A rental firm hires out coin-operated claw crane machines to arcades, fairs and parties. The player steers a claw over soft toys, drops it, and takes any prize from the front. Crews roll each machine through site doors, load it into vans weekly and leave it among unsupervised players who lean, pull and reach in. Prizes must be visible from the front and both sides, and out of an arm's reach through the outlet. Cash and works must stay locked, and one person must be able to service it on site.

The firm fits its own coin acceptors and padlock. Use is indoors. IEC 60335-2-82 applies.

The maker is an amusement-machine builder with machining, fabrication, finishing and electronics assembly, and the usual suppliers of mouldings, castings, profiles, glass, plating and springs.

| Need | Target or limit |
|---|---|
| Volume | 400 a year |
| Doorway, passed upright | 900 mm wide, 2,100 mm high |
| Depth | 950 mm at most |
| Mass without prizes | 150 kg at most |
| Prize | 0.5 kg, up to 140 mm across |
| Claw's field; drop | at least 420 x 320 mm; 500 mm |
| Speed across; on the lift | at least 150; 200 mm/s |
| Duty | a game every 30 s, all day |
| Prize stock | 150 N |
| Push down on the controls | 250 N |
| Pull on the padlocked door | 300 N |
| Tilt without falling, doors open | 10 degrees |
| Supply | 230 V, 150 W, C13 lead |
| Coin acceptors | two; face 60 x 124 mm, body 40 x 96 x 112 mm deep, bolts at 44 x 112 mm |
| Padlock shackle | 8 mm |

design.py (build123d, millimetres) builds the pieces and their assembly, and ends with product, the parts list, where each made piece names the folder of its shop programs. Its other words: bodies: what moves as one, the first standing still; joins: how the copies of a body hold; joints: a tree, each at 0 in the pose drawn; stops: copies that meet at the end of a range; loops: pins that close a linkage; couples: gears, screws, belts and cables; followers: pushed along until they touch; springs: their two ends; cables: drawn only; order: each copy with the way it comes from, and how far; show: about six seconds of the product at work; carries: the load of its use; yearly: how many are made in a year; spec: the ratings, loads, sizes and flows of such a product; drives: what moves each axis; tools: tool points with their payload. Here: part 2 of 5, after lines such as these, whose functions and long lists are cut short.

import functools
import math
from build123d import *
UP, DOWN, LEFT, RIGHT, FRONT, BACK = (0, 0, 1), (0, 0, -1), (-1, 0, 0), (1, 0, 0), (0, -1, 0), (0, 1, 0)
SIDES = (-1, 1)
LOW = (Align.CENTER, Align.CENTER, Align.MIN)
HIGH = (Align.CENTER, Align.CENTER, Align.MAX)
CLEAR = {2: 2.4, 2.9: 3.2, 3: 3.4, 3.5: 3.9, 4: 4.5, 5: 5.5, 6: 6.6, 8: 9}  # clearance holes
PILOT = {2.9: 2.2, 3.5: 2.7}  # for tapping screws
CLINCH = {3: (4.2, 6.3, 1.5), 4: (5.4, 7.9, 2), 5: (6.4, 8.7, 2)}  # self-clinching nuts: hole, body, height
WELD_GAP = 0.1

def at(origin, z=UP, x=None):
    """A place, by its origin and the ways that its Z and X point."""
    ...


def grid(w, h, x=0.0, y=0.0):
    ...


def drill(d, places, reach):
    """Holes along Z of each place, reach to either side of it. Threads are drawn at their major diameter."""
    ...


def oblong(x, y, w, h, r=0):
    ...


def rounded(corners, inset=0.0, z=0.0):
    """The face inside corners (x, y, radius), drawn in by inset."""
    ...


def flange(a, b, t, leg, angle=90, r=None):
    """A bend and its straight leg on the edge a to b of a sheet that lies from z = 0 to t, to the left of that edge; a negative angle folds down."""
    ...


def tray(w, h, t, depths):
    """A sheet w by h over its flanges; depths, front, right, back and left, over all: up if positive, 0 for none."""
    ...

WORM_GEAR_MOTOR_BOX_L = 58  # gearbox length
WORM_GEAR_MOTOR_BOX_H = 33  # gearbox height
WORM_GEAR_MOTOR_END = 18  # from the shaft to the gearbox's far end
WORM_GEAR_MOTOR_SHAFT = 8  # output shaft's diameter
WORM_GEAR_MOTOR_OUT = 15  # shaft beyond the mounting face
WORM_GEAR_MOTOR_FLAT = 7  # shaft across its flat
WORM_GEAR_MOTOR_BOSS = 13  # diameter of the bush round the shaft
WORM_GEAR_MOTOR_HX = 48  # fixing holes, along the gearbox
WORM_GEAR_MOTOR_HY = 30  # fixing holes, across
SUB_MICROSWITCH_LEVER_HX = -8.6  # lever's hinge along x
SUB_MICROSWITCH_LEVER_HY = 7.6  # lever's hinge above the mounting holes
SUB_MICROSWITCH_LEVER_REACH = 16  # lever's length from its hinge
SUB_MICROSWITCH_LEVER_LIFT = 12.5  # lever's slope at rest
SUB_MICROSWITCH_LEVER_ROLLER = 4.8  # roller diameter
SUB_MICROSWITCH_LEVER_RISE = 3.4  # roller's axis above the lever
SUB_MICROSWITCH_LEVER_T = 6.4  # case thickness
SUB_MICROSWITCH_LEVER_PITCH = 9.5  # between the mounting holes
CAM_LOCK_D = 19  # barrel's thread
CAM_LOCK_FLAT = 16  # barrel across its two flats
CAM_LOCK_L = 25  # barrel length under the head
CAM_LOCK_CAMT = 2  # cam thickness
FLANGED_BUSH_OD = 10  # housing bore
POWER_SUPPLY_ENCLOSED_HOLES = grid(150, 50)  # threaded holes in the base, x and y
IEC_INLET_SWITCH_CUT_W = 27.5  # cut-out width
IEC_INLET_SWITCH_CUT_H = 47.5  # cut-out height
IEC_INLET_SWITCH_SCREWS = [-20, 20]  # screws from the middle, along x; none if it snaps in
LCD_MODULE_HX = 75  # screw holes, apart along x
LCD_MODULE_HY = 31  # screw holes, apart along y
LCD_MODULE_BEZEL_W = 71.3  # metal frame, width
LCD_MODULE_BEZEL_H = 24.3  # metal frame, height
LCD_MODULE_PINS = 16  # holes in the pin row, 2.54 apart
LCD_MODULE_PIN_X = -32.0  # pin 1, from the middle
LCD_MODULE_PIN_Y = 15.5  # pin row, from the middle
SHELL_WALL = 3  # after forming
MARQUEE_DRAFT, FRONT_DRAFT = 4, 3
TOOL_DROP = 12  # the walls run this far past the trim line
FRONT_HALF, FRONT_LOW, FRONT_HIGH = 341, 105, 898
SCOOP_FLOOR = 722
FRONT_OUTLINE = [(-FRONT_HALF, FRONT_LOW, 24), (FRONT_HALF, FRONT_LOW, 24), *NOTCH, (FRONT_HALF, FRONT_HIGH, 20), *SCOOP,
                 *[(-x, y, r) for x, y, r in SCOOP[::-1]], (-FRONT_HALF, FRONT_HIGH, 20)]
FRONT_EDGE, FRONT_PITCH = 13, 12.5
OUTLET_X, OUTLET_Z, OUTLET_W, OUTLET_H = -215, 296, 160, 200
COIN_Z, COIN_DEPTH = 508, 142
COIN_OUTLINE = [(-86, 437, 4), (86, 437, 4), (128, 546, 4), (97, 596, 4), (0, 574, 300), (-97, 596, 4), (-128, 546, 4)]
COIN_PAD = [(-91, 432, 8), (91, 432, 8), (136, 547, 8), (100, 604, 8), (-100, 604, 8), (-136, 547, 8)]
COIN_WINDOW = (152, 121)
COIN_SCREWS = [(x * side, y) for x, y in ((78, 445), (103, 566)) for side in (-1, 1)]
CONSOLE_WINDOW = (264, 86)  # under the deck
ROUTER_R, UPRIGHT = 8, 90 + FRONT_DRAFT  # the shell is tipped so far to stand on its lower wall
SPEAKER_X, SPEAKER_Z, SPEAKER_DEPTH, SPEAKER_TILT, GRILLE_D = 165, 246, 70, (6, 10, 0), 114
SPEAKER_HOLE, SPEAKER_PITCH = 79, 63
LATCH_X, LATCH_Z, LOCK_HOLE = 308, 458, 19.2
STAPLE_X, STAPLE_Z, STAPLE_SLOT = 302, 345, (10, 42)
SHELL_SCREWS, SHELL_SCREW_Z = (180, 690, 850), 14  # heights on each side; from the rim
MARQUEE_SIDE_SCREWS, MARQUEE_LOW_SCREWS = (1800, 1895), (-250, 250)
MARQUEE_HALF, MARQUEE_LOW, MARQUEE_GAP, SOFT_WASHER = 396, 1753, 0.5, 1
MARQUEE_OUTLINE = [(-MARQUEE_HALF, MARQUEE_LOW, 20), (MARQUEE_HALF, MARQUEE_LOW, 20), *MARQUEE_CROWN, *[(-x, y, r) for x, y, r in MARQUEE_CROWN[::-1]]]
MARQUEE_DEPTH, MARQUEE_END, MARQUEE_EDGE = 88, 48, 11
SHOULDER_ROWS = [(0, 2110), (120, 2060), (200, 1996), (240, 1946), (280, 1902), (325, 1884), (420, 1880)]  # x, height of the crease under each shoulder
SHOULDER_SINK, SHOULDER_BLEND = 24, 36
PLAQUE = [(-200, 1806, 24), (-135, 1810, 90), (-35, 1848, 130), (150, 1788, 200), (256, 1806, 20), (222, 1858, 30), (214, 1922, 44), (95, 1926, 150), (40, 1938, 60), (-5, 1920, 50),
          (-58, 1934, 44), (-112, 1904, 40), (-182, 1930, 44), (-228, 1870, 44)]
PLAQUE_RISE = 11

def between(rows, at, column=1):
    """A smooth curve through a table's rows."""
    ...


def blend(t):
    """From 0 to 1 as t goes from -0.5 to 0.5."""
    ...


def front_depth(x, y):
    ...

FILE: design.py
def marquee_depth(x, y):
    bow = 1 - (x / MARQUEE_HALF) ** 2
    lean = math.hypot(1, (between(SHOULDER_ROWS, abs(x) + 5) - between(SHOULDER_ROWS, abs(x) - 5)) / 10)
    sunk = blend((y - between(SHOULDER_ROWS, abs(x))) / lean / SHOULDER_BLEND + 0.3) * (0.55 + 0.45 * bow)
    return MARQUEE_END + (MARQUEE_DEPTH - MARQUEE_END) * bow - 14 * ((y - 1850) / 190) ** 2 - SHOULDER_SINK * sunk


def relief(depth, half, low, high, wall, pitch=12):
    """All that lies behind a sculpted face, or behind that face moved in by wall."""
    def point(x, y):
        normal = Vector(depth(x - 0.5, y) - depth(x + 0.5, y), depth(x, y - 0.5) - depth(x, y + 0.5), 1).normalized()
        return Vector(x, y, depth(x, y)) - normal * wall
    across, up = round(half / pitch), round((high - low) / pitch)
    sections = []
    for j in range(up + 1):
        y = low + (high - low) * j / up
        row = [point(half * i / across, y) for i in range(-across, across + 1)]
        sections.append(Wire([Edge.make_spline(row, parameters=list(range(len(row))))]))
    return Solid.extrude(Shell.make_loft(sections).face(), (0, 0, -250))


def drafted(corners, inset, low, high, angle, at=0.0):
    """A prism that has the outline at height at, and narrows upward."""
    slope = math.tan(math.radians(angle))
    return Solid.make_loft([rounded(corners, inset / math.cos(math.radians(angle)) + (z - at) * slope, z).outer_wire() for z in (low, high)], ruled=True)


def crown(body):
    """The sculpted face of a body."""
    return max((f for f in body.faces() if f.bounding_box().min.Z > 1), key=lambda f: f.area)


SPEAKER_SEAT = Location((SPEAKER_X, SPEAKER_Z, SPEAKER_DEPTH), SPEAKER_TILT)


@functools.cache
def front_body(wall):
    """The lower shell as a solid; with wall, the tool that it is formed over."""
    low = -TOOL_DROP if wall else 0
    body = (drafted(FRONT_OUTLINE, wall, low, 170, FRONT_DRAFT) & relief(front_depth, FRONT_HALF + 15, FRONT_LOW - 15, FRONT_HIGH + 15, wall, FRONT_PITCH)).solid()
    body = body.fillet(FRONT_EDGE - wall, crown(body).outer_wire().edges())
    body = body.cut(drafted(oblong(OUTLET_X, OUTLET_Z, OUTLET_W, OUTLET_H, 12), -wall, -20, 150, -FRONT_DRAFT)).solid()  # prize outlet
    body = body.fillet(7 - wall, crown(body).inner_wires()[0].edges())
    pad = drafted(COIN_PAD, wall, 105, COIN_DEPTH - wall, 40, COIN_DEPTH)  # for the coin plate
    body = body.fuse(pad.fillet(5 - wall, pad.faces().sort_by(Axis.Z)[-1].edges()))
    seat = GRILLE_D / 2 + 2 + wall * math.tan(math.radians(22.5))
    dish = Solid.make_cone(seat, seat + 45, 45, Plane.XY.offset(-wall))  # for the grille
    body = body.cut(SPEAKER_SEAT * dish.fillet(4 + wall, dish.faces().sort_by(Axis.Z)[0].edges()))
    floor = [(250, 268), (FRONT_HALF - 0.3, 268), (FRONT_HALF - 0.3, 620), (250, 620)]
    floor = Solid.extrude(rounded(floor, -2 * wall, low), (0, 0, 8 - low))  # of the latch notch, with a bevel at the wall's foot
    bevel = drafted(FRONT_OUTLINE, wall, 1 - wall, 7 - wall, 45, SHELL_WALL + 2) & floor
    return body.fuse(floor.split(Plane.XY.offset(SHELL_WALL - wall), Keep.BOTTOM), bevel.solid()).solid()


@functools.cache
def marquee_body(wall):
    span = (MARQUEE_HALF + 12, MARQUEE_LOW - 12, 2050)
    body = (drafted(MARQUEE_OUTLINE, wall, -TOOL_DROP if wall else MARQUEE_GAP, 100, MARQUEE_DRAFT) & relief(marquee_depth, *span, wall, 10)).solid()
    body = body.fillet(MARQUEE_EDGE - wall, crown(body).outer_wire().edges())
    plaque = (drafted(PLAQUE, wall, 60, 104, 15, 85) & relief(lambda x, y: marquee_depth(x, min(y, 1850)) + PLAQUE_RISE, 290, 1760, 1970, wall, 30)).solid()
    return body.fuse(plaque.fillet(8 - wall, crown(plaque).outer_wire().edges())).solid()


def wall_screw(origin, way, draft):
    """The seat of a screw in a shell's drafted side, whose rim passes through origin."""
    slope = math.radians(draft)
    out = Vector(*way, 0)
    return at(Vector(*origin, SHELL_SCREW_Z) - out * SHELL_SCREW_Z * math.tan(slope), out * math.cos(slope) + Vector(0, 0, math.sin(slope)))


FRONT_SEATS = [wall_screw((side * FRONT_HALF, y), (side, 0), FRONT_DRAFT) for side in (-1, 1) for y in SHELL_SCREWS]
MARQUEE_SEATS = [*[wall_screw((side * MARQUEE_HALF, y), (side, 0), MARQUEE_DRAFT) for side in (-1, 1) for y in MARQUEE_SIDE_SCREWS],
                 *[wall_screw((x, MARQUEE_LOW), (0, -1), MARQUEE_DRAFT) for x in MARQUEE_LOW_SCREWS]]
SPEAKER_SCREWS = grid(SPEAKER_PITCH, SPEAKER_PITCH)
SPEAKER_CUT = tuple((SPEAKER_SEAT * Pos(0, 0, -SHELL_WALL + 0.6)).position)[:2]


def make_front_shell():
    with BuildPart() as shell:
        add(front_body(0))
        add(front_body(SHELL_WALL), mode=Mode.SUBTRACT)
        with BuildSketch(Plane.XY.offset(COIN_DEPTH + 1)):
            with Locations((0, COIN_Z)):
                RectangleRounded(*COIN_WINDOW, ROUTER_R)
        extrude(amount=-SHELL_WALL - 2, mode=Mode.SUBTRACT)
        with BuildSketch(Plane(Location((0, SCOOP_FLOOR, 0), (-UPRIGHT, 0, 0)))):
            RectangleRounded(CONSOLE_WINDOW[0], 2 * CONSOLE_WINDOW[1], ROUTER_R)
        extrude(amount=16, both=True, mode=Mode.SUBTRACT)
        with BuildSketch(Plane.XY.offset(SPEAKER_DEPTH)):
            with Locations(SPEAKER_CUT):
                Circle(SPEAKER_HOLE / 2)
        extrude(amount=15, both=True, mode=Mode.SUBTRACT)
        with BuildSketch():
            with Locations((STAPLE_X, STAPLE_Z)):
                SlotOverall(*STAPLE_SLOT[::-1], rotation=90)
        extrude(amount=SHELL_WALL + 1, mode=Mode.SUBTRACT)
        drill(LOCK_HOLE + 0.8, [(LATCH_X, LATCH_Z)], SHELL_WALL + 1)
        drill(CLEAR[3], [SPEAKER_SEAT * Pos(x, y) for x, y in SPEAKER_SCREWS], SHELL_WALL + 1)
        drill(CLEAR[3], [(x, y, COIN_DEPTH) for x, y in COIN_SCREWS], SHELL_WALL + 1)
        drill(CLEAR[3.5], FRONT_SEATS, SHELL_WALL + 1)
    return shell.part


def make_marquee():
    with BuildPart() as shell:
        add(marquee_body(0))
        add(marquee_body(SHELL_WALL), mode=Mode.SUBTRACT)
        drill(CLEAR[3.5], MARQUEE_SEATS, SHELL_WALL + 1)
    return shell.part


# ---------------------------------------------------------------- cabinet
HALF, DEPTH, BASE, TOP = 395, 675, 102, 1930
TUBE, TUBE_WALL, TUBE_R = 30, 1.2, 2
JAMB_W, JAMB_D, STILE = 20, 50, 25
OPENING = HALF - STILE - JAMB_W  # half the width between the jambs
INNER, REAR = HALF - TUBE, DEPTH - TUBE
SIDE_L, MID_Y = REAR - JAMB_D, (REAR + JAMB_D) / 2
FLOOR, PANE_TOP, HEADER, SILL, SILL_H = 730, 1712, 1742, 901, 20
SHEET, SKIN = 1, 0.8  # welded sheets, screwed covers
PANEL_SET, PANEL_FLANGE = 3, 14
PANE, PANE_STOP, BEAD = 4, (12, 3), (11, 10)
BEAD_L, BEAD_SCREWS = 976, (-400, 0, 400)
BEAD_Z, BEAD_SET = FLOOR + 2 + BEAD_L / 2, PANE_STOP[1] + PANE + BEAD[0] / 2
ROOF_SCREWS, MARQUEE_SCREWS, BACK_SCREWS = (-245, 245), (-250, 250), (-300, 0, 300)
MARQUEE_POST_SCREW, LAMP_LEAD = 1790, (12, 1850)
DOOR_Z, LOWER_Z = 1332, 519  # middles of the two doors
HINGE_L, HINGE_T, HINGE_R, HINGE_LEAF, HINGE_HOLE, KNUCKLES = 720, 2, 3.5, 18, 12, 12
HINGE_POST_SCREWS, HINGE_DOOR_SCREWS = (-300, -100, 100, 300), (-330, -130, 130, 330)
HINGE_X, HINGE_SCREW_Y = OPENING - HINGE_R, HINGE_HOLE - HINGE_R
PAN_Z, PAN_T, BEARER = 128, 1.5, (80, 8)
FRAME_EARTHS, BACK_EARTH, HATCH_EARTH = [(x, 535) for x in (270, 240, 210)], (220, 170), (200, 310)  # studs
CASTOR_X, CASTOR_YS, CASTOR_BOLTS = 275, (48, 595), grid(80, 60)
PAN_Y, PAN_L = sum(CASTOR_YS) / 2, CASTOR_YS[1] - CASTOR_YS[0] - BEARER[0]
CHUTE_LEFT, CHUTE_RIGHT, CHUTE_FRONT, CHUTE_BACK, CHUTE_MOUTH = -347, -120, 21, 274, 60
CHUTE_X, CHUTE_W, CHUTE_LOW = (CHUTE_LEFT + CHUTE_RIGHT) / 2, CHUTE_RIGHT - CHUTE_LEFT, PAN_Z + PAN_T
CHUTE_LINTEL, RAMP_Z, RAMP_SLOPE = 423, 180, 20  # the ramp falls away from the flap
BIN_BACK, BIN_TOP, BIN_LAP = 400, 400, 12  # the prize lies behind and below the flap's sweep
RAMP_L, BIN_H = (RAMP_Z - CHUTE_LOW - WELD_GAP) / math.sin(math.radians(RAMP_SLOPE)), BIN_TOP - CHUTE_LOW
FLOOR_LEAN = 6.5  # its front wall leans out to the sill and leaves no slot for a prong
SENSOR_Y, SENSOR_Z = 150, 560
SENSOR_PATCH = (100, 100, 1)  # matt black, on the wall that the sensor faces
FENCE_LOW, FENCE_TOP, FENCE_T, FENCE_R, FENCE_SCREW_Z = 680, 945, 3, 10, 695
FENCE_SCREW_YS, FENCE_SCREW_XS = (90, 230), (-310, -165)
SOCKET, LAMP_SOCKET, CLAW_SOCKET, SOCKET_PLAY, GROMMET_HOLE = (30, 10), (13, 10), (10, 5.5), 0.2, 12  # 14, 6 and 2 ways at 4.2 pitch
RISER_XS, RISER_Y = (-343, 353), 623  # the looms' sockets in the prize floor
TRAY_X, TRAY_Y, TRAY_W, TRAY_H, TRAY_T, TRAY_FOOT, TRAY_SCREWS = 335, 345, 350, 300, 1.5, 58, (-150, 0, 150)  # its screws stand clear of the supply
TRAY_FIXINGS = [(TRAY_X - TRAY_FOOT + 10, TRAY_Y + y) for y in TRAY_SCREWS]
UPRIGHT_W, UPRIGHT_T, UPRIGHT_FOOT, UPRIGHT_X, UPRIGHT_Y = 36, 2.5, 28, 367, 610
UPRIGHT_PACKING = 2  # it ends short of the upper rail, and washers of 1 are packed in to suit the frame
UPRIGHT_TOP = PANE_TOP - UPRIGHT_PACKING
ROD_ZS, ROD_D, ROD_L, KNOB_X = (998, 1242, 1486), 12, 728, 356
LIGHT_WALL, LIGHT_FOOT = 1.5, 25
FOOT_SCREW = (6.5, 23.2, 2.9)  # from the jamb, its head from the stile, diameter
HATCH, HATCH_Z, HATCH_LAP, HATCH_LOCK_Z = (460, 400), 470, 20, 655  # the lock's nut runs close under the hatch's edge and keeps the panel down
HATCH_SILL, TONGUE_L, TONGUE_SLOPE = HATCH_Z - HATCH[1] / 2, 20, 25  # the panel's foot hooks behind the hatch's edge
INLET_X, INLET_Z = 300, 230
KEEPER = (28, 24, 4)  # the cam passes 1 behind it
STAPLE_T, STAPLE_H, STAPLE_Y, STAPLE_OUT, STAPLE_EYE = 4, 34, 26, 26, 9
STAPLE_PLATE = (3, JAMB_D, 70)  # it takes the staple's load to both edges of the jamb
STAPLE_ROOT = OPENING - STAPLE_PLATE[0]
LEVEL_PLATE, LEVEL_SET, LEVEL_D = (30, 40, 12), 4, 12  # under the frame's corners; the foot's thread from the plate's middle, and its diameter
FOOT_SEATS = {side: [at((side * (HALF - TUBE / 2), JAMB_D - STILE + LEVEL_PLATE[1] / 2, BASE), UP, LEFT),
                     at((side * (HALF - TUBE / 2), DEPTH - LEVEL_PLATE[1] / 2, BASE), UP, RIGHT)] for side in SIDES}


def box_tube(w, h, length):
    """Steel tube, from z = 0 up."""
    with BuildPart() as tube:
        with BuildSketch():
            RectangleRounded(w, h, TUBE_R)
            RectangleRounded(w - 2 * TUBE_WALL, h - 2 * TUBE_WALL, TUBE_R - TUBE_WALL, mode=Mode.SUBTRACT)
        extrude(amount=length)
    return tube.part


def socket_cut_out(size, place):
    """For a snap-in panel connector."""
    with Locations(place) as spots:
        tool = spots.locations[0] * Pos(-(size[0] + SOCKET_PLAY) / 2, -(size[1] + SOCKET_PLAY) / 2, -5) * Solid.make_box(size[0] + SOCKET_PLAY, size[1] + SOCKET_PLAY, 10)
    add(tool, mode=Mode.SUBTRACT)


def make_jamb():
    with BuildPart() as jamb:
        add(box_tube(JAMB_W, JAMB_D, TOP - BASE))
        for side, door in ((1, DOOR_Z), (-1, LOWER_Z)):  # the hinges' screws go in through the outer wall
            for d, wall in ((9, side), (CLEAR[4], -side)):
                drill(d, [at((wall * JAMB_W / 2, HINGE_SCREW_Y - JAMB_D / 2, door + z - BASE), RIGHT) for z in HINGE_POST_SCREWS], 2)
        drill(GROMMET_HOLE, [at((0, LAMP_LEAD[0] - JAMB_D / 2, LAMP_LEAD[1] - BASE), RIGHT)], JAMB_W)
        drill(PILOT[3.5], [at((0, -JAMB_D / 2, MARQUEE_POST_SCREW - BASE), FRONT)], 2)
    return jamb.part


def make_corner_stile():
    with BuildPart() as stile:
        add(box_tube(STILE, STILE, TOP - BASE))
        drill(PILOT[3.5], [at((0, STILE / 2, BEAD_Z + z - BASE), BACK) for z in BEAD_SCREWS], 2)
        drill(PILOT[2.9], [at((side * (STILE / 2 - FOOT_SCREW[0]), -STILE / 2, LIGHT_FOOT / 2), FRONT) for side in SIDES], 2)  # either hand
    return stile.part


def make_rear_post():
    with BuildPart() as post:
        add(box_tube(TUBE, TUBE, TOP - BASE))
        for z in BEAD_SCREWS:
            drill(PILOT[3.5], [at((TUBE / 2 - BEAD_SET, -TUBE / 2, BEAD_Z + z - BASE), FRONT), at((-TUBE / 2, TUBE / 2 - BEAD_SET, BEAD_Z + z - BASE), LEFT)], 2)
    return post.part


def cross_tube(length, screws):
    with BuildPart() as rail:
        add(box_tube(TUBE, TUBE, length))
        drill(PILOT[3.5], [at((TUBE / 2, 0, length / 2 + z), RIGHT) for z in screws], 2)  # they vent the tube too
    return rail.part


def make_side_rail():
    return cross_tube(SIDE_L, ROOF_SCREWS)


def make_front_rail():
    return cross_tube(2 * OPENING, MARQUEE_SCREWS)


def make_rear_rail():
    return cross_tube(2 * INNER, BACK_SCREWS)


def make_sill():
    with BuildPart() as sill:
        add(box_tube(TUBE, SILL_H, 2 * OPENING))
        drill(CLEAR[3], [at((-TUBE / 2, 0, OPENING), LEFT)], 2)  # vent
    return sill.part


def make_pane_stop():
    with BuildPart() as stop:
        Box(*PANE_STOP, PANE_TOP - FLOOR, align=LOW)
    return stop.part


def make_glazing_bead():
    with BuildPart() as bead:
        Box(*BEAD, BEAD_L)
        drill(CLEAR[3.5], [at((0, 0, z), BACK) for z in BEAD_SCREWS], BEAD[1])
    return bead.part


def make_lower_panel():
    return tray(SIDE_L - 2 * WELD_GAP, FLOOR - BASE - 2 * TUBE - 2 * WELD_GAP, SHEET, [PANEL_FLANGE] * 4)


def make_upper_panel():
    return tray(SIDE_L - 2 * WELD_GAP, TOP - PANE_TOP - 2 * TUBE - 2 * WELD_GAP, SHEET, [PANEL_FLANGE] * 4)


def make_base_pan():
    with BuildPart() as pan:
        add(tray(2 * (INNER - WELD_GAP), PAN_L - 2 * WELD_GAP, PAN_T, [0, BASE - PAN_Z - PAN_T] * 2))
        drill(CLINCH[4][0], [(x, y - PAN_Y) for x, y in TRAY_FIXINGS], 3)
        drill(CLEAR[4], [(x, y - PAN_Y) for x, y in FRAME_EARTHS], 3)
    return pan.part


def bearer(length):  # flat bar that two castors bolt to
    with BuildPart() as bar:
        Box(length, *BEARER)
        drill(8, [(side * CASTOR_X + x, y) for side in SIDES for x, y in CASTOR_BOLTS], BEARER[1])
    return bar.part


def make_front_bearer():
    return bearer(2 * OPENING)


def make_rear_bearer():
    return bearer(2 * INNER)


def make_prize_floor():
    long, half = SIDE_L - 2 * WELD_GAP - 2 * SHEET, OPENING - 0.5
    with BuildPart() as floor:
        with Locations((0, SHEET)):
            add(tray(2 * (INNER - WELD_GAP), long, SHEET, [0, -20, -20, -20]))
        add(flange((-half, SHEET - long / 2), (half, SHEET - long / 2), SHEET, SILL - FLOOR, 90 - FLOOR_LEAN))  # the tall front keeps the prizes in
        with BuildSketch():
            with Locations((CHUTE_X, (CHUTE_MOUTH + CHUTE_BACK - SHEET) / 2 - MID_Y)):
                RectangleRounded(CHUTE_W - 2 * SHEET, CHUTE_BACK - SHEET - CHUTE_MOUTH, 1)
        extrude(amount=SHEET, mode=Mode.SUBTRACT)
        for x, size in zip(RISER_XS, (SOCKET, LAMP_SOCKET)):
            socket_cut_out(size, (x, RISER_Y - MID_Y))
    return floor.part


CHUTE_H, CHUTE_REACH = FLOOR - SHEET - CHUTE_LOW, CHUTE_BACK - CHUTE_FRONT
CHUTE_NOTCHES = [(0, CASTOR_YS[0] + BEARER[0] / 2 + 2 - CHUTE_FRONT, BEARER[1]), (CHUTE_H, JAMB_D + 3 - CHUTE_FRONT, TUBE)]  # past the bearer and the rail: height, reach, depth


def make_chute_side():
    """X runs from the door toward the back, where a flange laps behind the chute."""
    with BuildPart() as side:
        with Locations(((CHUTE_REACH + SHEET) / 2, CHUTE_H / 2)):
            add(tray(CHUTE_REACH + SHEET, CHUTE_H, SHEET, [0, 16, 0, 0]))
        for y, reach, deep in CHUTE_NOTCHES:
            with Locations((0, y)):
                Box(2 * reach, 2 * deep, 3 * SHEET, mode=Mode.SUBTRACT)
        with Locations((CHUTE_REACH, 0)):
            Box(4 * SHEET, 2 * (BIN_H + WELD_GAP), 40, mode=Mode.SUBTRACT)  # the flange ends above the bin
    return side.part


def make_chute():
    """Its back lies on z = 0, with Y up from the base pan; the right side reaches toward the door."""
    with BuildPart() as chute:
        with Locations((SHEET, CHUTE_H / 2)):
            add(tray(CHUTE_W - 2 * SHEET, CHUTE_H, SHEET, [0, CHUTE_REACH, 0, 0]))
        for y, reach, deep in CHUTE_NOTCHES:
            with Locations((0, y, CHUTE_REACH)):
                Box(2 * CHUTE_W, 2 * deep, 2 * reach, mode=Mode.SUBTRACT)
        Box(2 * CHUTE_W, 2 * (BIN_H + WELD_GAP), 6 * SHEET, mode=Mode.SUBTRACT)  # its back is open to the bin
        drill(18.5, [at((CHUTE_W / 2, SENSOR_Z - CHUTE_LOW, CHUTE_BACK - SENSOR_Y), RIGHT)], 2)
        drill(PILOT[3.5], [at((CHUTE_W / 2, FENCE_SCREW_Z - CHUTE_LOW, CHUTE_BACK - y), RIGHT) for y in FENCE_SCREW_YS], 2)
        drill(PILOT[3.5], [(x - CHUTE_X, FENCE_SCREW_Z - CHUTE_LOW) for x in FENCE_SCREW_XS], 2)
    return chute.part


def make_chute_front():
    return tray(CHUTE_W - 2 * SHEET - 2 * WELD_GAP, FLOOR - TUBE - 1 - CHUTE_LINTEL, SHEET, [0, -12, 0, -12])


def make_chute_ramp():
    return tray(CHUTE_W - 2 * SHEET - 2 * WELD_GAP, RAMP_L, SHEET, [0, 12, 0, 12])


def make_bin_hood():
    """Its back lies on z = 0; its sides lap outside the chute's."""
    reach = BIN_BACK - CHUTE_BACK + SHEET
    return tray(CHUTE_W + 2 * (SKIN + WELD_GAP), BIN_H, SKIN, [0, reach + BIN_LAP, reach, reach + BIN_LAP])


def make_fence():
    """Its back lies on z = 0, with Y up from its lower edge."""
    left, right, high = -CHUTE_W / 2 + 3, CHUTE_W / 2 - SHEET - FENCE_T - FENCE_R, FENCE_TOP - FENCE_LOW
    with BuildPart() as fence:
        with BuildSketch():
            add(rounded([(left, 0), (right, 0), (right, high), (left, high, 12)]))
        extrude(amount=FENCE_T)
        add(flange((right, 0), (right, high), FENCE_T, CHUTE_BACK - CHUTE_MOUTH - 3 - FENCE_T - FENCE_R, r=FENCE_R))
        fillet(fence.edges().filter_by(Axis.X).group_by(Axis.Z)[-1].sort_by(Axis.Y)[-1], 12)
        drill(CLEAR[3.5], [at((CHUTE_W / 2, FENCE_SCREW_Z - FENCE_LOW, CHUTE_BACK - SHEET - y), RIGHT) for y in FENCE_SCREW_YS], 5)
        drill(CLEAR[3.5], [(x - CHUTE_X, FENCE_SCREW_Z - FENCE_LOW) for x in FENCE_SCREW_XS], 4)
    return fence.part


def make_keeper():
    with BuildPart() as keeper:
        Box(*KEEPER)
    return keeper.part


def make_foot_plate():
    """Its top bears on the frame at z = 0."""
    with BuildPart() as plate:
        Box(*LEVEL_PLATE, align=HIGH)
        drill(LEVEL_D, [(0, LEVEL_SET)], LEVEL_PLATE[2] + 1)
    return plate.part


def make_staple_plate():
    with BuildPart() as plate:
        Box(*STAPLE_PLATE)
    return plate.part


def make_padlock_staple():
    """The foot lies on z = 0 and runs from its plate, at x = 0."""
    bend = STAPLE_X - STAPLE_ROOT + 1.5 * STAPLE_T
    with BuildPart() as staple:
        with BuildSketch():
            add(rounded(oblong(bend / 2, 0, -bend, STAPLE_H)))
        extrude(amount=STAPLE_T)
        add(flange((bend, STAPLE_H / 2), (bend, -STAPLE_H / 2), STAPLE_T, STAPLE_Y + STAPLE_OUT - 2 * STAPLE_T))
        fillet(staple.edges().filter_by(Axis.X).group_by(Axis.Z)[-1], 12)
        drill(STAPLE_EYE, [at((STAPLE_X - STAPLE_ROOT, 0, STAPLE_Y + STAPLE_OUT - 12), RIGHT)], STAPLE_T)
    return staple.part


def make_rod_upright():
    high = UPRIGHT_TOP - FLOOR
    with BuildPart() as upright:
        with Locations((0, high / 2)):
            add(tray(UPRIGHT_W, high, UPRIGHT_T, [UPRIGHT_FOOT, 0, UPRIGHT_FOOT, 0]))
        for side in SIDES:  # either hand
            drill(CLINCH[5][0], [(side * (UPRIGHT_X - KNOB_X), z - FLOOR) for z in ROD_ZS], 3)
            drill(CLEAR[3.5], [at((side * (HALF - TUBE / 2 - UPRIGHT_X), y, UPRIGHT_Y + UPRIGHT_T - MID_Y - ROOF_SCREWS[1]), BACK) for y in (0, high)], 3)
    return upright.part


def make_display_rod():
    with BuildPart() as rod:
        with BuildSketch():
            Circle(ROD_D / 2)
        extrude(amount=ROD_L / 2, both=True)
        drill(CLEAR[5], [at((0, 0, side * KNOB_X), RIGHT) for side in SIDES], ROD_D)
    return rod.part


def make_light_cover():
    with BuildPart() as cover:
        with BuildSketch():
            Circle(STILE)
            Circle(STILE - LIGHT_WALL, mode=Mode.SUBTRACT)
            with Locations((3, 0)):
                Rectangle(STILE - 3 - LIGHT_WALL / 2, LIGHT_WALL, align=Align.MIN)  # the foot carries the LED strip
            Rectangle(STILE, STILE, align=Align.MIN, mode=Mode.INTERSECT)
        extrude(amount=TOP - BASE - LIGHT_FOOT)
    return cover.part


FOOT_HEAD = 5.5
FOOT_SINK = FOOT_HEAD + 2 * (STILE - FOOT_SCREW[1])


def make_light_foot():
    with BuildPart() as foot:
        with BuildSketch():
            Circle(STILE)
            Rectangle(STILE, STILE, align=Align.MIN, mode=Mode.INTERSECT)
        extrude(amount=LIGHT_FOOT)
        with Locations(at((FOOT_SCREW[0], STILE, LIGHT_FOOT / 2), BACK)):
            CounterSinkHole(CLEAR[FOOT_SCREW[2]] / 2, FOOT_SINK / 2, counter_sink_angle=90)
    return foot.part


def make_roof():
    with BuildPart() as roof:
        with BuildSketch():
            add(rounded([(-HALF, 0, STILE), (HALF, 0, STILE), (HALF, DEPTH, 2), (-HALF, DEPTH, 2)]))
            with Locations((0, DEPTH - 90)), GridLocations(16, 0, 25, 1):
                SlotOverall(60, 4, rotation=90, mode=Mode.SUBTRACT)  # vents
        extrude(amount=SKIN)
        drill(CLEAR[3.5], [(side * (HALF - TUBE / 2), MID_Y + y) for side in SIDES for y in ROOF_SCREWS], 2)
    return roof.part


REAR_RAIL_ZS = [z + TUBE / 2 for z in (BASE, FLOOR - TUBE, HEADER, TOP - TUBE)]


def make_back_panel():
    with BuildPart() as panel:
        with BuildSketch():
            add(rounded(oblong(0, (TOP + BASE) / 2, 2 * HALF, TOP - BASE, 2)))
            with Locations((0, HATCH_Z)):
                RectangleRounded(*HATCH, 1, mode=Mode.SUBTRACT)
            with Locations((INLET_X, INLET_Z)):
                RectangleRounded(IEC_INLET_SWITCH_CUT_W, IEC_INLET_SWITCH_CUT_H, 1, mode=Mode.SUBTRACT)  # IEC 60320 C14 inlet
        extrude(amount=SKIN)
        drill(CLEAR[3.5], [(x, z) for x in BACK_SCREWS for z in REAR_RAIL_ZS], 2)
        drill(CLEAR[3], [(INLET_X + x, INLET_Z) for x in IEC_INLET_SWITCH_SCREWS], 2)
        drill(CLEAR[4], [BACK_EARTH], 2)
    return panel.part


def make_service_panel():
    """Its outer face lies on z = 0; the tongue rests on the hatch's lower edge, and a cam lock holds the top."""
    slope, half, wide = math.radians(TONGUE_SLOPE), HATCH[0] / 2 - 1.5, HATCH[0] / 2 + HATCH_LAP
    low, high = HATCH_SILL + 2 * SKIN * (1 / math.tan(slope) + math.tan(slope / 2)), HATCH_Z + HATCH[1] / 2 + HATCH_LAP
    with BuildPart() as panel:
        with BuildSketch():
            add(rounded([(-wide, low, 8), (wide, low, 8), (wide, high, 8), (-wide, high, 8)]))
            with Locations((0, HATCH_Z)), GridLocations(16, 240, 20, 2):
                SlotOverall(60, 4, rotation=90, mode=Mode.SUBTRACT)
            with Locations(Location((0, HATCH_LOCK_Z), 90)):
                add(lock_cut_out(), mode=Mode.SUBTRACT)
        extrude(amount=SKIN)
        add(flange((-half, low), (half, low), SKIN, TONGUE_L, TONGUE_SLOPE))
        drill(CLEAR[4], [HATCH_EARTH], 2)
    return panel.part


MARQUEE_T, MARQUEE_LEG, MARQUEE_LEAD_X = 1.2, 18, 290
MARQUEE_INSET = (SHELL_WALL + 2 * MARQUEE_T) / math.cos(math.radians(MARQUEE_DRAFT)) + 2 * MARQUEE_T * math.tan(math.radians(MARQUEE_DRAFT))
MARQUEE_FIXINGS = [*[(x, TOP - TUBE / 2) for x in MARQUEE_SCREWS], *[(side * (OPENING + JAMB_W / 2), MARQUEE_POST_SCREW) for side in SIDES]]


def make_marquee_plate():
    x, y = MARQUEE_HALF - MARQUEE_INSET, MARQUEE_LOW + MARQUEE_INSET
    low, high = MARQUEE_SIDE_SCREWS[0] - 15, MARQUEE_SIDE_SCREWS[1] + 15
    with BuildPart() as plate:
        with BuildSketch():
            add(rounded(MARQUEE_OUTLINE, MARQUEE_INSET))
        extrude(amount=MARQUEE_T)
        for a, b in (((x, low), (x, high)), ((-x, high), (-x, low)), ((-320, y), (320, y))):
            add(flange(a, b, MARQUEE_T, MARQUEE_LEG, 90 + MARQUEE_DRAFT))
        drill(PILOT[3.5], MARQUEE_SEATS, 6)
        drill(CLEAR[3.5], MARQUEE_FIXINGS, 2)
        drill(GROMMET_HOLE, [(side * MARQUEE_LEAD_X, LAMP_LEAD[1]) for side in SIDES], 2)
    return plate.part


# ---------------------------------------------------------------- glass door
DOOR_LEFT, DOOR_RIGHT, DOOR_H = 2 - OPENING, OPENING - 2 * HINGE_R, 818
DOOR_W, DOOR_X = DOOR_RIGHT - DOOR_LEFT, (DOOR_RIGHT + DOOR_LEFT) / 2
BAR_W, BAR_D, BAR_WALL, GROOVE_FLOOR, GROOVE_LIP, GROOVE_W, DOOR_PANE = 36, 20, 1.5, 27, 2, 4.4, 4
BAR_OUTLINE = [(0, 0), (0, -BAR_D), (BAR_W, -BAR_D), (BAR_W, -GROOVE_LIP - GROOVE_W), (GROOVE_FLOOR, -GROOVE_LIP - GROOVE_W), (GROOVE_FLOOR, -GROOVE_LIP), (BAR_W, -GROOVE_LIP), (BAR_W, 0)]
BAR_VOIDS = [[(a, BAR_WALL - BAR_D), (b, BAR_WALL - BAR_D), (b, top), (a, top)]
             for a, b, top in ((BAR_WALL, GROOVE_FLOOR - BAR_WALL, -BAR_WALL), (GROOVE_FLOOR, BAR_W - BAR_WALL, -GROOVE_LIP - GROOVE_W - BAR_WALL))]
CLEAT_L, CLEAT_PLAY = 55, 0.15  # the glue line all round takes up the profile's tolerance
LOCK_SET, LOCK_Z, LOCK_CUTTER = 14, 1325, 6
PULL_X, PULL_W, PULL_T, PULL_Z, PULL_SCREWS = -185, 42, 1.5, 9, (-13, 13)


def door_bar(length):
    """Extruded, along X, with its outer edge on y = 0 and its face on z = 0; mitred."""
    with BuildPart() as bar:
        with BuildSketch(Plane.YZ):
            Polygon(*BAR_OUTLINE, align=None)
            for void in BAR_VOIDS:
                Polygon(*void, align=None, mode=Mode.SUBTRACT)
        extrude(amount=length / 2, both=True)
        with BuildSketch():
            Polygon((-length / 2 - 1, -1), (length / 2 + 1, -1), (0, length / 2), align=None)
        extrude(amount=BAR_D + 1, both=True, mode=Mode.INTERSECT)
    return bar.part


def make_door_head():
    return door_bar(DOOR_W)


def make_door_foot():
    with BuildPart() as bar:
        add(door_bar(DOOR_W))
        drill(PILOT[2.9], [(PULL_X - DOOR_X + x, PULL_Z) for x in PULL_SCREWS], 2)
    return bar.part


def make_hinge_stile():
    with BuildPart() as bar:
        add(door_bar(DOOR_H))
        drill(PILOT[2.9], [at((x, 0, -HINGE_SCREW_Y), BACK) for x in HINGE_DOOR_SCREWS], 2)
    return bar.part


def stile_cut_out(inset=0.0):
    """For a 19 mm cam lock, whose flats keep it from turning."""
    with BuildSketch() as hole:
        with Locations((DOOR_Z - LOCK_Z, LOCK_SET)):
            Circle(CAM_LOCK_D / 2 + 0.2 - inset)
            Rectangle(2 * CAM_LOCK_D, CAM_LOCK_FLAT + 0.3 - 2 * inset, mode=Mode.INTERSECT)
        if not inset:
            fillet(hole.vertices(), LOCK_CUTTER / 2 + 0.1)
    return hole.sketch


def make_lock_stile():
    with BuildPart() as bar:
        add(door_bar(DOOR_H))
        with BuildSketch():
            add(stile_cut_out())
        extrude(amount=-BAR_D, mode=Mode.SUBTRACT)
    return bar.part


def make_door_pull():
    with BuildPart() as pull:
        with Locations((0, 3)):
            add(tray(PULL_W, 17, PULL_T, [0, 0, 12, 0]))
        fillet(pull.edges().filter_by(Axis.Y).group_by(Axis.Z)[-1], 4)
        drill(CLEAR[2.9], [(x, 0) for x in PULL_SCREWS], 2)
    return pull.part


# ---------------------------------------------------------------- lower door, console and coin path
LOWER_H, LOWER_T, LOWER_D = 758, 1.2, 15
WINDOW, WINDOW_Z, BACKDROP_T = (596, 124), 815, 3
BACKDROP_SCREWS = grid(WINDOW[0] + 18, 100, 0, WINDOW_Z)
BACKDROP_SLOT = 5  # the acrylic grows and shrinks under its screws
COIN_SILL, COIN_GAP, COIN_SLOPE, COIN_CHUTE = 368, (200, 290), 35, (150, 260, 25)
FLAP, FLAP_X, FLAP_PIN, FLAP_HINGE, FLAP_SCREWS = (206, 223, 3), -230, 418, (150, 20, 2.5, 3), (-50, 50)  # it spans the chute
FLAP_OPEN, BAFFLE_REACH, BAFFLE_SLOPE, BAFFLE_R = 80, 218, 60, 3  # raised, the flap stops on a baffle's round nose and shuts the chute against an arm
BAFFLE_NOSE = (at((CHUTE_X, LOWER_T + FLAP_HINGE[3], FLAP_PIN)) * Rot(FLAP_OPEN, 0, 0) * Pos(0, FLAP_HINGE[2] + FLAP[2] - FLAP_HINGE[3] + BAFFLE_R + SHEET, -BAFFLE_REACH)).position
BAFFLE_L = (CHUTE_BACK - SHEET - WELD_GAP - BAFFLE_NOSE.Y + BAFFLE_R * math.sin(math.radians(BAFFLE_SLOPE))) / math.cos(math.radians(BAFFLE_SLOPE))
BRACE, BRACE_Z = (30, 10), 727  # it stiffens the door behind the console
BRACKET_W, BRACKET_FOOT, BRACKET_LEG, BRACKET_T = 30, 16, 19, 1.2
DECK_Z, DECK_SLOPE, DECK_T, DECK_HOLE, SHELF_T = 752, 11, 5, 3.6, 3
DECK = at((0, 0, DECK_Z)) * Rot(DECK_SLOPE, 0, 0)
DECK_OUTLINE = [(-170, -2, 3), (-134, -92, 110), (-58, -148, 130), (58, -148, 130), (134, -92, 110), (170, -2, 3)]
STICK, STICK_SCREWS, STICK_HOLE = (-92, -45), 46, 20
BUTTON, BUTTON_HOLE = (0, -62), 24.4
SCREEN = (86, -50)
LCD_PIN_ROW = (LCD_MODULE_PIN_X + 1.27 * (LCD_MODULE_PINS - 1), 2.54 * (LCD_MODULE_PINS - 1))  # middle, length
DECK_SCREWS = [(-36, -112), (36, -112), (112, -20)]
ACCEPTOR_X, ACCEPTOR_FACE, ACCEPTOR_BODY, ACCEPTOR_SCREWS = 46, (60, 124, 3), (40, 96, 112), grid(44, 112)
COIN_T, BOLT_NECK, LATCH_PLATE, LATCH_RIM = 2, 4, (36, 110, 2), 5
GRILLE_HOLE, GRILLE_RINGS = 3, (8, 15, 22, 29, 36)
CASH_BOX, CASH_Y, CASH_LOCK, CASH_SLOT = (200, 200, 150), 192, (72, 100), (11, 40)  # the slot for the lock's cam: middle above the lock, length
CASH_PLAY, CASH_LIFT, CASH_MOUTH = 1, 8, (156, 64)  # in its housing; it lifts out over the front bearer
HOUSING = (CASH_BOX[0] + 2 * (CASH_PLAY + SKIN), CASH_BOX[1] + CASH_PLAY + SKIN, CASH_BOX[2] + CASH_LIFT + SKIN)
CAM_BACK = CAM_LOCK_L + 0.2 + CAM_LOCK_CAMT / 2  # from a lock's head to the middle of its cam
EARTH_STUD, DOOR_SOCKET_AT, DOOR_SOCKET = (-250, 600), (160, 540), (51, 10)  # on the door


def make_lower_door():
    with BuildPart() as door:
        with Locations((0, LOWER_Z)):
            add(tray(2 * DOOR_RIGHT, LOWER_H, LOWER_T, [-LOWER_D] * 4))
        with BuildSketch():
            add(rounded(oblong(0, WINDOW_Z, *WINDOW, 6)))
            add(rounded(oblong(0, COIN_SILL + COIN_GAP[1] / 2, *COIN_GAP, 6)))
            add(rounded(oblong(OUTLET_X, OUTLET_Z, OUTLET_W, OUTLET_H, 12), -2))  # the cut edge lies behind the shell's rim
            add(rounded(oblong(*DOOR_SOCKET_AT, DOOR_SOCKET[0] + SOCKET_PLAY, DOOR_SOCKET[1] + SOCKET_PLAY)))
            with Locations((STAPLE_X, STAPLE_Z)):
                SlotOverall(*STAPLE_SLOT[::-1], rotation=90)
            with Locations((LATCH_X, LATCH_Z)):
                add(lock_cut_out())
        extrude(amount=LOWER_T, mode=Mode.SUBTRACT)
        drill(PILOT[2.9], [at((-DOOR_RIGHT, LOWER_Z + z, LOWER_T - HINGE_SCREW_Y), LEFT) for z in HINGE_DOOR_SCREWS], 2)
        drill(PILOT[2.9], [*BACKDROP_SCREWS, *[(OUTLET_X + x, FLAP_PIN + 12) for x in FLAP_SCREWS]], 2)
        drill(CLEAR[4], [EARTH_STUD], 2)
    return door.part


def lock_cut_out():
    """For a 19 mm cam lock with flats at 16."""
    return (Face(Wire.make_circle(LOCK_HOLE / 2)) & Face.make_rect(2 * LOCK_HOLE, CAM_LOCK_FLAT + 0.2)).face()


BRACKET_X = FRONT_HALF - (SHELL_WALL + 2 * BRACKET_T) / math.cos(math.radians(FRONT_DRAFT)) - 2 * BRACKET_T * math.tan(math.radians(FRONT_DRAFT))


def make_shell_bracket():
    with BuildPart() as bracket:
        with BuildSketch():
            add(rounded([(-BRACKET_FOOT, -BRACKET_W / 2, 3), (0, -BRACKET_W / 2), (0, BRACKET_W / 2), (-BRACKET_FOOT, BRACKET_W / 2, 3)]))
        extrude(amount=BRACKET_T)
        add(flange((0, -BRACKET_W / 2), (0, BRACKET_W / 2), BRACKET_T, BRACKET_LEG, 90 + FRONT_DRAFT))
        drill(PILOT[3.5], [wall_screw((FRONT_HALF - BRACKET_X, 0), (1, 0), FRONT_DRAFT)], 6)
    return bracket.part


def make_door_brace():
    return box_tube(*BRACE, 2 * (DOOR_RIGHT - LOWER_T - WELD_GAP))


def make_chute_baffle():
    wide = CHUTE_W - 2 * SHEET - 2 * WELD_GAP
    with BuildPart() as baffle:
        add(tray(wide, BAFFLE_L, SHEET, [0, 12, 0, 12]))
        add(flange((3 * SHEET - wide / 2, -BAFFLE_L / 2), (wide / 2 - 3 * SHEET, -BAFFLE_L / 2), SHEET, 12, BAFFLE_SLOPE - 180, BAFFLE_R))
    return baffle.part


def make_backdrop():
    with BuildPart() as backdrop:
        with BuildSketch():
            add(rounded(oblong(0, WINDOW_Z, WINDOW[0] + 36, WINDOW[1] + 16, 6)))
            with Locations(*BACKDROP_SCREWS):
                SlotOverall(BACKDROP_SLOT, CLEAR[2.9], mode=Mode.SUBTRACT)
        extrude(amount=BACKDROP_T)
    return backdrop.part


def make_prize_flap():
    with BuildPart() as flap:
        with BuildSketch():
            RectangleRounded(*FLAP[:2], 10)
        extrude(amount=FLAP[2])
    return flap.part


def console_holes():
    with BuildSketch() as holes:
        with Locations(STICK):
            Circle(STICK_HOLE / 2)
            with Locations(*grid(STICK_SCREWS, STICK_SCREWS)):
                Circle(CLEAR[4] / 2)
        with Locations(BUTTON):
            Circle(BUTTON_HOLE / 2)
        with Locations(SCREEN):
            Rectangle(LCD_MODULE_BEZEL_W + 0.7, LCD_MODULE_BEZEL_H + 0.7)
    return holes.sketch

def make_console_deck():
    with BuildPart() as deck:
        with BuildSketch():
            add(rounded(DECK_OUTLINE))
            add(console_holes(), mode=Mode.SUBTRACT)
        extrude(amount=DECK_T)
        drill(DECK_HOLE, DECK_SCREWS, DECK_T)
    return deck.part


def make_console_shelf():
    slope, half = math.radians(DECK_SLOPE), CONSOLE_WINDOW[0] / 2 - 3
    back = -(2 * SHELF_T + (DECK_T + 2 * SHELF_T) * math.sin(slope)) / math.cos(slope)
    with BuildPart() as shelf:
        with BuildSketch():
            add(rounded([(-half, back, 3), (-half, -78, 8), (-70, -82, 8), (-48, -120, 8), (48, -120, 8), (70, -82, 8), (half, -78, 8), (half, back, 3)]))
            add(console_holes(), mode=Mode.SUBTRACT)
            with Locations((SCREEN[0] + LCD_PIN_ROW[0], SCREEN[1] + LCD_MODULE_PIN_Y - 1)):
                RectangleRounded(LCD_PIN_ROW[1] + 4, 8, 1, mode=Mode.SUBTRACT)  # clears the display's solder pins
        extrude(amount=SHELF_T)
        add(flange((half - 6, back), (6 - half, back), SHELF_T, 30, -90 - DECK_SLOPE))
        drill(3, DECK_SCREWS, SHELF_T)
        drill(2, grid(LCD_MODULE_HX, LCD_MODULE_HY, *SCREEN), SHELF_T)
    return shelf.part


def make_coin_plate():
    with BuildPart() as plate:
        with BuildSketch():
            add(rounded(COIN_OUTLINE))
            with Locations(*[(side * ACCEPTOR_X, COIN_Z) for side in SIDES]):
                RectangleRounded(ACCEPTOR_BODY[0] + 1, ACCEPTOR_BODY[1] + 1, 1, mode=Mode.SUBTRACT)
        extrude(amount=COIN_T)
        drill(CLEAR[4], [(side * ACCEPTOR_X + x, COIN_Z + y) for side in SIDES for x, y in ACCEPTOR_SCREWS], 3)
        drill(CLEAR[3], COIN_SCREWS, 3)
    return plate.part


def make_grille():
    with BuildPart() as grille:
        with BuildSketch():
            Circle(GRILLE_D / 2)
            Circle(GRILLE_HOLE / 2, mode=Mode.SUBTRACT)
            for ring, radius in enumerate(GRILLE_RINGS):
                with PolarLocations(radius, 6 * (ring + 1)):
                    Circle(GRILLE_HOLE / 2, mode=Mode.SUBTRACT)
        extrude(amount=SHEET)
        drill(CLEAR[3], SPEAKER_SCREWS, 2)
    return grille.part


def make_latch_plate():
    with BuildPart() as plate:
        with BuildSketch():
            RectangleRounded(*LATCH_PLATE[:2], 4)
            add(lock_cut_out(), mode=Mode.SUBTRACT)
        extrude(amount=LATCH_PLATE[2])
    return plate.part


def make_latch_frame():
    with BuildPart() as frame:
        with BuildSketch():
            RectangleRounded(*LATCH_PLATE[:2], 4)
            RectangleRounded(LATCH_PLATE[0] - 2 * LATCH_RIM, LATCH_PLATE[1] - 4 * LATCH_RIM, 2, mode=Mode.SUBTRACT)
        extrude(amount=LATCH_PLATE[2])
    return frame.part


def make_coin_chute():
    return tray(*COIN_CHUTE[:2], SHEET, [0, COIN_CHUTE[2], 0, COIN_CHUTE[2]])


def make_cash_box():
    with BuildPart() as box:
        add(tray(*CASH_BOX[:2], SHEET, [CASH_BOX[2]] * 4))
        with BuildSketch(Plane.XZ.offset(CASH_BOX[1] / 2)):
            with Locations(CASH_LOCK):
                add(lock_cut_out())
        extrude(amount=-SHEET, mode=Mode.SUBTRACT)
        with BuildSketch(Plane.YZ.offset(CASH_BOX[0] / 2)):
            with Locations((CAM_BACK - CASH_BOX[1] / 2, CASH_LOCK[1] + CASH_SLOT[0])):
                Rectangle(CAM_LOCK_CAMT + 1, CASH_SLOT[1])
        extrude(amount=-SHEET, mode=Mode.SUBTRACT)
    return box.part


def make_cash_housing():
    """Its top lies under z = SKIN, open to the front at -Y; it guides, stops and covers the cash box."""
    w, d, h = HOUSING
    with BuildPart() as housing:
        add(tray(w, d, SKIN, [0, -h, -h, -h]))
        with BuildSketch():
            with Locations((0, -d / 2)):
                RectangleRounded(CASH_MOUTH[0], 2 * CASH_MOUTH[1], 4)  # under the coin chute
        extrude(amount=SKIN, mode=Mode.SUBTRACT)
        with BuildSketch(Plane.YZ.offset(w / 2)):
            with Locations((CAM_BACK - d / 2, SKIN - h + CASH_LOCK[1] + CASH_SLOT[0])):
                Rectangle(CAM_LOCK_CAMT + 1 + 2 * CASH_PLAY, CASH_SLOT[1])
        extrude(amount=-SKIN, mode=Mode.SUBTRACT)
    return housing.part


# ---------------------------------------------------------------- electrics
SUPPLY, METERS, METER_PITCH, TRAY_EARTH, MAINS_CLIP = (-25, 90), ((120, 60), (120, 105)), 38, (-155, 40), (-165, 135)  # on the tray: X toward the door, Y up
BOARD, BOARD_AT, BOARD_HOLES, BOARD_RISE = (190, 120, 1.6), (10, 222), [(x, y) for x in (-90, 0, 90) for y in (-55, 55)], 10 - TRAY_T
BOARD_PLUGS = {"power": (-70, -51), "gantry": (-58, 48), "door": (40, 48), "colour": (-88, 12), "white": (-88, -8), "sensor": (88, 14), "coin meter": (88, -8), "prize meter": (88, -26)}


def make_electrics_tray():
    with BuildPart() as plate:
        with Locations((0, TRAY_H / 2)):
            add(tray(TRAY_W, TRAY_H, TRAY_T, [TRAY_FOOT + TRAY_T, 0, 12, 0]))
        drill(CLEAR[4], [at((x, 0, TRAY_FOOT + TRAY_T - 10), FRONT) for x in TRAY_SCREWS], 2)
        drill(CLEAR[4], [(SUPPLY[0] + x, SUPPLY[1] + y) for x, y in POWER_SUPPLY_ENCLOSED_HOLES], 2)
        drill(4.2, [(BOARD_AT[0] + x, BOARD_AT[1] + y) for x, y in BOARD_HOLES], 2)
        drill(CLINCH[3][0], [(x + side * METER_PITCH / 2, y) for x, y in METERS for side in SIDES], 2)
        drill(CLEAR[4], [TRAY_EARTH], 2)
    return plate.part


def make_main_board():
    with BuildPart() as board:
        with BuildSketch():
            Rectangle(*BOARD[:2])
        extrude(amount=BOARD[2])
        drill(3.2, BOARD_HOLES, 2)
    return board.part


# ---------------------------------------------------------------- gantry; v runs back from the cord, u to its right
HOME_X, HOME_Y = -239, 133
BRIDGE_TRAVEL, DROP = 368, 600  # at either buffer the open claw, however it is turned, passes the sill and the display rods
OVERRUN, RUN_ON, BUFFER = 3, 8, (16, 8)  # before the buffers: home; and the start of a cam's flat. A switch trips 2 sooner, and an axis stops in 6
RAIL_D, RAIL_THREAD, FIXED_Z, CROSS_Z = 12, 14, 1792, 1690
SUPPORT_W, SUPPORT_T, SUPPORT_H, SUPPORT_FOOT, SUPPORT_OUT = 30, 3, 46, 22, 2
FIXED_L = REAR - TUBE - 2 * SUPPORT_OUT
SHAFT_D, FLAT = WORM_GEAR_MOTOR_SHAFT, WORM_GEAR_MOTOR_FLAT - WORM_GEAR_MOTOR_SHAFT / 2
HUB_R, HUB_L, RIM_R, WHEEL_L, VEE_APEX, VEE_FLOOR, WHEEL_GAP, SET_Z = 13, 8, 18, 23, 11.5, 13.5, 1.5, 4
GROOVE_Z, TYRE, TYRE_SEAT_D = (HUB_L + WHEEL_L) / 2, (21, 4), 22  # an O-ring, stretched onto its seat in each drive wheel, takes its load and grips the rail
WHEEL_RISE, WHEEL_OUT = VEE_APEX + RAIL_D / 2 * math.sqrt(2), WHEEL_GAP + GROOVE_Z
END_X, END_T, END_LOW, END_HIGH = 314, 3, 1678, 1836
END_FRONT, END_BACK = TUBE + BUFFER[1] - HOME_Y + OVERRUN, REAR - BUFFER[1] - HOME_Y - BRIDGE_TRAVEL + OVERRUN  # these edges stop on the header rails' buffers
END_SHOULDER, LOOP_V, BUFFER_Z = 113, 80, 1740
FIXED_X, AXLE_Z, TROLLEY_Z = END_X + END_T + WHEEL_OUT, FIXED_Z + WHEEL_RISE, CROSS_Z + WHEEL_RISE
IDLER_V, DRIVE_V, CATCH_V, CATCH_Z = -48, 68, 10, 1782
SWITCH_HOLES, SWITCH_SLOT = (-SUB_MICROSWITCH_LEVER_PITCH / 2, SUB_MICROSWITCH_LEVER_PITCH / 2), (4.5, 2.5)  # each switch is set in its slots to trip 0.6 before it is fully pressed
SWITCH_FREE, SWITCH_SWING, ROLLER_PRESS, SWITCH_BLOCK = 11.5, 10.5, 9.6, (20, 10, 13)  # from its holes to a plain lever's striker; a lever's whole swing, and on a cam
ROLLER = (Pos(SUB_MICROSWITCH_LEVER_HX, SUB_MICROSWITCH_LEVER_HY) * Rot(0, 0, SUB_MICROSWITCH_LEVER_LIFT - ROLLER_PRESS) * Pos(SUB_MICROSWITCH_LEVER_REACH, SUB_MICROSWITCH_LEVER_RISE)).position
ROLLER_REACH, ROLLER_OUT = ROLLER.Y + SUB_MICROSWITCH_LEVER_ROLLER / 2, SWITCH_BLOCK[2] + SUB_MICROSWITCH_LEVER_T / 2  # from the holes to the cam; from the plate
CAM_R, CAM_FLAT, CAM_RISE, CAM_SLOPE, DOG_R, DOG_THREAD = 10, 18, 3, 20, 5, 10  # the rollers ride up a cone and on along a flat, so the run-on can't crush a switch
CAM_CONE = CAM_RISE / math.tan(math.radians(CAM_SLOPE))
BRIDGE_SWITCH_VS, BRIDGE_SWITCH_Z = (IDLER_V - 31, DRIVE_V + 31), FIXED_Z + CAM_R + ROLLER_REACH
AXLE_PILOT, AXLE_FLANGE, AXLE_PLAY, AXLE_THREAD, E_CLIP = 2.5, 14, 0.2, 12, (6, 12, 0.7)  # clip: groove, outside, thickness
BRIDGE_SOCKET, CARRIAGE_SOCKET = (-22, 1768), (-14, 1742)
COUPLING_D, COUPLING_L, COUPLING_SET, COUPLING_AT = 16, 26, 6.5, WORM_GEAR_MOTOR_BOX_H + 2
CROSS_SHAFT_X = -END_X + WORM_GEAR_MOTOR_BOX_H + WORM_GEAR_MOTOR_OUT + 1
CROSS_SHAFT_L, CROSS_FLATS = END_X + END_T + WHEEL_GAP + WHEEL_L - 0.5 - CROSS_SHAFT_X, (12, 22)
PLATE_T, PLATE_HALF, WINCH_V, REAR_V, PLATE_FOOT = 3, 64, -14, 32, 14
CARRIAGE_TRAVEL = 2 * (END_X - BUFFER[1] - PLATE_HALF)
RAIL_VS = (WINCH_V - PLATE_T - WHEEL_OUT, REAR_V + PLATE_T + WHEEL_OUT)
COVER, COVER_V, COVER_Z, CLAW_HOLE, LEAD_HOLE = (134, 120, 100), 4, 1583, 44, (-46, 20)  # its rim runs under the rails and keeps the wheels on them
PLATE_LOW, WINCH_TOP, REAR_TOP, CAP_NOTCH = COVER_Z + SHEET + 2 * PLATE_T, 1730, 1756, (20, 1596)
COVER_SCREWS = [(side * 44, v) for side in SIDES for v in (WINCH_V - 12, REAR_V + 12)]
TROLLEY_U, PILLAR_D, PILLAR_THREAD, PILLARS = 44, 10, 10, [(-56, 1598), (57, 1630), (0, 1720)]
DRUM, DRUM_R, DRUM_FLANGE, DRUM_W, DRUM_CHEEK, DRUM_GAP, CORD_D = (42, 1660), 14, 19, 18, 2, 0.5, 2
PULLEY_R, PULLEY_RIM, PULLEY_HUB, PULLEY_L, PULLEY_GROOVE, SLEEVE_D = 10, 12, 5, 18, 14, 6
GUIDE, SLACK_PIVOT, SLACK_PULLEY, SLACK_POST, SLACK_STOP, SPRING_POST_U = (-PULLEY_R, 1620), (-36, 1612), 1648, 1670, 1683, -60
LEVER_T, LEVER_W, LEVER_PLAY, SLACK_SWING, TOP_SWING = 3, 12, 0.15, 4.8, 4.4  # each swing presses its switch 0.6 past its trip
TOP_PIVOT, TOP_FOOT, TOP_WEB, TOP_REACH, TOP_STOP = (46, 1606), 1591, (16, 1620), -16, -11
STOP_R = 2.75  # the head of an M3 socket screw
swung = lambda off, along, angle: off / math.cos(math.radians(angle)) + along * math.tan(math.radians(angle))
LEVER_STOPS = [(SLACK_PIVOT[0] + LEVER_W / 2 + STOP_R, SLACK_STOP),  # far from the pivots, so that the switches' travel outlasts the tolerances
               (SLACK_PIVOT[0] - swung(LEVER_W / 2 + STOP_R, SLACK_STOP - SLACK_PIVOT[1], SLACK_SWING), SLACK_STOP),
               (TOP_PIVOT[0] - TOP_WEB[0] / 2 - STOP_R, TOP_PIVOT[1] + 10),
               (TOP_STOP, TOP_PIVOT[1] + swung(TOP_FOOT + LEVER_T + STOP_R - TOP_PIVOT[1], TOP_PIVOT[0] - TOP_STOP, TOP_SWING))]
KEEPER_R = PULLEY_RIM + 2.5  # a post 1 from each pulley's rim keeps the slack cord in its groove
GUIDE_KEEPER = (GUIDE[0] + KEEPER_R / math.sqrt(2), GUIDE[1] + KEEPER_R / math.sqrt(2))
SLACK_SWITCH, TOP_SWITCH = (SLACK_PIVOT[0] - LEVER_W / 2 - SWITCH_FREE, 1640), (14, TOP_FOOT + LEVER_T + SWITCH_FREE)
LEFT_SWITCH, WINCH_WINDOW = (-53, 1732), (-1, 1646, 98, 76)
DOG, DOG_FLAT = (REAR_V - ROLLER_OUT, LEFT_SWITCH[1] + ROLLER_REACH + DOG_R), round(END_X + HOME_X - OVERRUN + LEFT_SWITCH[0] - ROLLER.X + RUN_ON)
SLACK_SPRING = dict(wire=0.4, outer=4.5, active_coils=14, free_length=12.5, fitted_length=SLACK_PIVOT[0] - SPRING_POST_U - 3)  # 1 to 2 N
GEARBOX_SCREWS = grid(WORM_GEAR_MOTOR_HX, WORM_GEAR_MOTOR_HY, WORM_GEAR_MOTOR_END - WORM_GEAR_MOTOR_BOX_L / 2)


def gearbox_holes(place):
    drill(WORM_GEAR_MOTOR_BOSS + 1, [place], 4)
    drill(CLEAR[4], [place * Pos(x, y) for x, y in GEARBOX_SCREWS], 4)


def switch_slots(x, y, turn=0):
    """They run the way that the lever faces, which is Y when not turned."""
    with Locations(Location((x, y), turn)) as spots:
        tools = [Solid.extrude((spots.locations[0] * Pos(d, 0, -1) * rounded(oblong(0, 0, *SWITCH_SLOT[::-1], SWITCH_SLOT[1] / 2))), (0, 0, 5)) for d in SWITCH_HOLES]
    add(tools, mode=Mode.SUBTRACT)


def tapped_bar(d, length, thread, deep):
    with BuildPart() as bar:
        Cylinder(d / 2, length, align=LOW)
        chamfer(bar.edges().filter_by(GeomType.CIRCLE), 0.3)
        drill(thread, [(0, 0, 0), (0, 0, length)], deep)
    return bar.part


def make_fixed_rail():
    return tapped_bar(RAIL_D, FIXED_L, 6, RAIL_THREAD)


def make_cross_rail():
    return tapped_bar(RAIL_D, 2 * END_X, 6, RAIL_THREAD)


def make_pillar():
    return tapped_bar(PILLAR_D, REAR_V - WINCH_V, 4, PILLAR_THREAD)


def make_rail_support():
    """The foot lies on z = 0; the face that meets the rail on y = 0."""
    with BuildPart() as support:
        with Locations((0, -SUPPORT_FOOT / 2 - SUPPORT_T)):
            add(tray(SUPPORT_W, SUPPORT_FOOT + 2 * SUPPORT_T, SUPPORT_T, [0, 0, SUPPORT_H, 0]))
        fillet(support.edges().filter_by(Axis.Y).group_by(Axis.Z)[-1], 5)
        drill(CLEAR[6], [at((0, 0, FIXED_Z - HEADER - TUBE), BACK)], 4)
    return support.part


def end_plate():
    """X is v, Y the height."""
    with BuildPart() as plate:
        with BuildSketch():
            add(rounded([(RAIL_VS[0] - 14, END_LOW, 10), (RAIL_VS[1] + 14, END_LOW, 10), (END_BACK, 1735, 20), (END_BACK, HEADER + TUBE, 20), (END_SHOULDER, END_HIGH, 6),
                         (END_FRONT, END_HIGH, 6), (END_FRONT, 1735, 20)]))
        extrude(amount=END_T)
        drill(CLEAR[6], [(v, CROSS_Z) for v in RAIL_VS], 4)
        drill(SHAFT_D, [(IDLER_V, AXLE_Z)], 4)
        drill(CLINCH[5][0], [(CATCH_V, CATCH_Z)], 4)
    return plate.part


def make_motor_end_plate():
    with BuildPart() as plate:
        add(end_plate())
        gearbox_holes(Pos(DRIVE_V, AXLE_Z))
        for v in BRIDGE_SWITCH_VS:
            switch_slots(v, BRIDGE_SWITCH_Z)
        drill(CLEAR[4], [DOG], 4)
        socket_cut_out(SOCKET, BRIDGE_SOCKET)
    return plate.part


def make_far_end_plate():
    with BuildPart() as plate:
        add(end_plate())
        drill(FLANGED_BUSH_OD, [(DRIVE_V, AXLE_Z)], 4)
    return plate.part


CAM_PROFILE = [(RAIL_D / 2, CAM_FLAT + CAM_CONE), (CAM_R - CAM_RISE, CAM_FLAT + CAM_CONE), (CAM_R, CAM_FLAT), (CAM_R, 0), (RAIL_D / 2, 0)]
DOG_PROFILE = [(0, DOG_FLAT + CAM_CONE), (DOG_R - CAM_RISE, DOG_FLAT + CAM_CONE), (DOG_R, DOG_FLAT), (DOG_R, 0), (0, 0)]
